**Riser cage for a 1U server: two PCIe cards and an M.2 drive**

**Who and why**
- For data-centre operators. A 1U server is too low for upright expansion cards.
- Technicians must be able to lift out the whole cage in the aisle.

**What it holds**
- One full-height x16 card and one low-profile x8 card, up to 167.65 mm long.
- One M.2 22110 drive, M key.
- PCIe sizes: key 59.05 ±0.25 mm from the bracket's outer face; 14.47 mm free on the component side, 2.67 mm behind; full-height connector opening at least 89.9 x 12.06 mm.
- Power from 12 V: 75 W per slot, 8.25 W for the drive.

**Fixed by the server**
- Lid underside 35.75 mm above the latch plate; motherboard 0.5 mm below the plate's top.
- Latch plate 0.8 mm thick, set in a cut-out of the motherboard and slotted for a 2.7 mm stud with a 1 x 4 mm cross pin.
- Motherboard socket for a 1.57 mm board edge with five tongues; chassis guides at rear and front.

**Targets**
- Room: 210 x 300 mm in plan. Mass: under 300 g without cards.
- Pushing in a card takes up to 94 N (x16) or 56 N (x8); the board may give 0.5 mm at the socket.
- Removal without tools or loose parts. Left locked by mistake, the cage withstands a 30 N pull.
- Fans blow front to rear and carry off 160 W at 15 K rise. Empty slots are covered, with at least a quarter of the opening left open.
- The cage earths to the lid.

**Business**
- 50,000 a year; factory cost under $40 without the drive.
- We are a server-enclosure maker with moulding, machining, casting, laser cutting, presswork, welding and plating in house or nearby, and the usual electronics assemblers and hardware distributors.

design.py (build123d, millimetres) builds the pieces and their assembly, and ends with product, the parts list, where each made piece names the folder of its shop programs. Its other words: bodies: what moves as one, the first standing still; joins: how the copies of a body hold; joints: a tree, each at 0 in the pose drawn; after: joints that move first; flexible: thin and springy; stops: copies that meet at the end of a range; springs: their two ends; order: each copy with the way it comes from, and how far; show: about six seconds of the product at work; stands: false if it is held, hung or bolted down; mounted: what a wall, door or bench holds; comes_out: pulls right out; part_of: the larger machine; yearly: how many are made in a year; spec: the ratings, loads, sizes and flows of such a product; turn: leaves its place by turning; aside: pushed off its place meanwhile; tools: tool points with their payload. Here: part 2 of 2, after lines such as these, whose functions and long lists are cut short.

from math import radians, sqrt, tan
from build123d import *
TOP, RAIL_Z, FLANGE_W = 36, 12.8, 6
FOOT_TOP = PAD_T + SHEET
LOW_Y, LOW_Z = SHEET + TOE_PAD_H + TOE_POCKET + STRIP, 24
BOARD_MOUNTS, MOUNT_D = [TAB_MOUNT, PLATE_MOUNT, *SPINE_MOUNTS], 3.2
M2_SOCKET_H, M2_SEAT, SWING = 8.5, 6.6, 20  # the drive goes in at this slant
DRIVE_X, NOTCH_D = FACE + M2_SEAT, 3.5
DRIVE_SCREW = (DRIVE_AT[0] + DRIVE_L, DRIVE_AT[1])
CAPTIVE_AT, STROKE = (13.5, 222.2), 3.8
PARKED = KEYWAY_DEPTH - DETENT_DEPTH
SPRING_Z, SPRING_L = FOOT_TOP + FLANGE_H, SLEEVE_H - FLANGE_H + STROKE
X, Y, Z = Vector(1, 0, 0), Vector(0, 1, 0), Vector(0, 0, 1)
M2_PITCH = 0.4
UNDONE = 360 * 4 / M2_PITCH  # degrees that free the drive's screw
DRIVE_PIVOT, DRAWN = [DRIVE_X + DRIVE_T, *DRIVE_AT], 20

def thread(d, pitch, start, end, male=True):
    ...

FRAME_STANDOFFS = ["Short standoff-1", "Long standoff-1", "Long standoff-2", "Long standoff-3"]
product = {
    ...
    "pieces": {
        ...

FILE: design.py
        "Drive screw": {"bought": "wafer-head star-drive screw M2x3, black, thread lock patch", "finish": "blackened steel", "grams": 0.2, **thread(2, M2_PITCH, 0, -3)},
        "Flat screw": {"bought": "undercut countersunk star-drive screw M2.5x2.5, thread lock patch", "finish": "zinc steel", "grams": 0.15, **thread(2.5, 0.45, -0.7, -2.5)},
    },
    "bodies": {"cage": ["Frame-1"], "captive screw": ["Captive screw-1", "Cap-1", "Cross pin-1"],
               "drive": ["M2 drive-1", "Drive controller-1"], "drive screw": ["Drive screw-1"]},

    "joins": [
        ["Step bracket-1", "Low-profile bracket-1", "weld"],  # two spots
        ["Shield spring-1", "Low-profile bracket-1", "weld"],  # laser spots behind the fingers' roots
        *[[copy, "Frame-1", "press"] for copy in FRAME_STANDOFFS + ["Drive standoff-1"]],  # clinched
        ["Long standoff-4", "Low-profile bracket-1", "press"],
        ["Cross pin-1", "Captive screw-1", "press"],
        ["Sleeve-1", "Frame-1", "press"], ["Cap-1", "Captive screw-1", "overmould"],  # both on a knurl
        *[[copy, "Frame-1", "glue"] for copy in ("Wall film-1", "Foot pad-1", "Touch pad-1")],
        *[[copy, "Riser board-1", "solder"] for copy in ("Socket x16-1", "Socket x8-1", "M2 socket-1")],
        ["Long blank-1", "Frame-1", "snap"], ["Short blank-1", "Low-profile bracket-1", "snap"],
    ],
    "joints": [
        {"name": "lock", "type": "turn-slide", "on": "cage", "moves": "captive screw", "at": [*CAPTIVE_AT, FOOT_TOP], "axis": [0, 0, -1], "range": [0, STROKE],
         "after": {"lock.slide": STROKE}},
        {"name": "undo", "type": "screw", "on": "cage", "moves": "drive screw", "at": [DRIVE_X, *DRIVE_SCREW], "axis": [1, 0, 0], "pitch": M2_PITCH,
         "range": [0, UNDONE], "comes_out": True},
        # With its screw out and the cap parked, the drive swings out in its socket, and is drawn at that slant
        {"name": "swing", "type": "turn-slide", "on": "cage", "moves": "drive", "at": DRIVE_PIVOT, "axis": list(Y.rotate(Axis.Z, -SWING)), "about": [0, 0, -1],
         "range": {"turn": [0, SWING], "slide": [0, DRAWN]}, "comes_out": True,
         "after": {"undo": UNDONE, "lock.slide": PARKED, "lock.turn": 90, "swing.turn": SWING}}],
    "stops": [{"joint": "lock.slide", "at": 0, "between": ["Cross pin-1", "Sleeve-1"]}, {"joint": "lock.slide", "at": STROKE, "between": ["Captive screw-1", "Sleeve-1"]}],
    "springs": [{"copy": "Spring-1", "from": ["cage", [*CAPTIVE_AT, SPRING_Z]], "to": ["captive screw", [*CAPTIVE_AT, SPRING_Z + SPRING_L]]}],
    "order": [
        {"put": ["Frame-1"]},
        {"put": FRAME_STANDOFFS, "from": [1, 0, 0], "travel": 20},
        {"put": ["Drive standoff-1"], "from": [-1, 0, 0], "travel": 20},
        {"put": ["Wall film-1"], "from": [1, 0, 0], "travel": 20},
        {"group": "latch", "steps": [
            {"put": ["Captive screw-1"]},
            {"put": ["Cap-1"], "from": [0, 0, 1], "travel": 10},
            {"put": ["Spring-1"], "from": [0, 0, -1], "travel": 15},
            {"put": ["Sleeve-1"], "from": [0, 0, -1], "travel": 15},
            {"put": ["Cross pin-1"], "from": [0, 1, 0], "travel": 10, "aside": {"Sleeve-1": [0, 0, STROKE]}}]},
        {"put": ["@latch"], "from": [0, 0, 1], "travel": 40},
        {"put": ["Foot pad-1"], "from": [0, 0, -1], "travel": 10},
        {"put": ["Touch pad-1"], "from": [0, 0, 1], "travel": 10},
        {"group": "low-profile bay", "steps": [
            {"put": ["Low-profile bracket-1"]},
            {"put": ["Step bracket-1"], "path": [[-3, 0, 0], [0, 40, 0]]},
            {"put": ["Shield spring-1"], "from": [0, 0, 1], "travel": 10},
            {"put": ["Long standoff-4"], "from": [1, 0, 0], "travel": 10}]},
        {"put": ["@low-profile bay"], "turn": {"at": [0, LOW_Y, RAIL_Z], "axis": [1, 0, 0], "angle": -5.5}, "from": [1, 0, 0], "travel": 30},
        {"put": ["Screw-1", "Screw-2", "Flat screw-1"], "from": [1, 0, 0], "travel": 10},
        {"group": "riser", "steps": [
            {"put": ["Riser board-1"]},
            {"put": ["Socket x16-1"], "from": [-1, 0, 0], "travel": 10},
            {"put": ["Socket x8-1", "M2 socket-1"], "from": [1, 0, 0], "travel": 10}]},
        {"put": ["@riser"], "path": [[0, 0, -1], [-12, 0, 0], [0, 0, -40]]},
        {"put": [f"Board screw-{n}" for n in range(1, len(BOARD_MOUNTS) + 1)], "from": [-1, 0, 0], "travel": 10},
        {"group": "drive", "steps": [{"put": ["M2 drive-1", "Drive controller-1"]}]},
        {"put": ["@drive"], "turn": {"at": DRIVE_PIVOT, "axis": [0, 0, -1], "angle": 0.45}, "path": [[0, 4.2, 0], [20, 0, 0]],  # the least slant that clears the collar
         "aside": dict.fromkeys(["Captive screw-1", "Cap-1", "Cross pin-1"], [0, 0, -PARKED])},
        {"put": ["Drive screw-1"], "from": [1, 0, 0], "travel": 10},
        {"put": ["Long blank-1"], "path": [[0, -5, 0], [10, 0, 0], [0, -15, 0]]},
        {"put": ["Short blank-1"], "path": [[0, -4.5, 0], [-10, 0, 0], [0, -15, 0]]},
        {"put": ["Screw-3"], "from": [-1, 0, 0], "travel": 10},
        {"put": ["Screw-4"], "from": [1, 0, 0], "travel": 10},
    ],
    "show": [{"move": {"lock.slide": STROKE}, "seconds": 0.5}, {"move": {"lock.turn": 90}, "seconds": 0.5}, {"move": {"lock.slide": PARKED}, "seconds": 0.3},
             {"move": {"undo": UNDONE}, "seconds": 0.6}, {"move": {"swing.turn": SWING}, "seconds": 0.7}, {"move": {"swing.slide": DRAWN}, "seconds": 0.5},
             {"move": {"swing.slide": 0}, "seconds": 0.5}, {"move": {"swing.turn": 0}, "seconds": 0.7}, {"move": {"undo": 0}, "seconds": 0.6},
             {"move": {"lock.slide": STROKE}, "seconds": 0.3}, {"move": {"lock.turn": 0}, "seconds": 0.5}, {"move": {"lock.slide": 0}, "seconds": 0.5}],
    "spec": {
        "size": [190, 270, 36.7], "grams": 250, "volts": 12, "watts": 160,  # passed on to two cards and the drive; the board itself loses 1
        "mates": [["M2 drive-1", "M.2 card"]],
        "swap": {"pull": [0, 0, 1], "grip": "Frame-1", "release": "lock", "tools": False, "undo": ["Captive screw-1"]},
        "air": {"in": [0, 1, 0], "watts": 160, "rise": 15},
    },
}
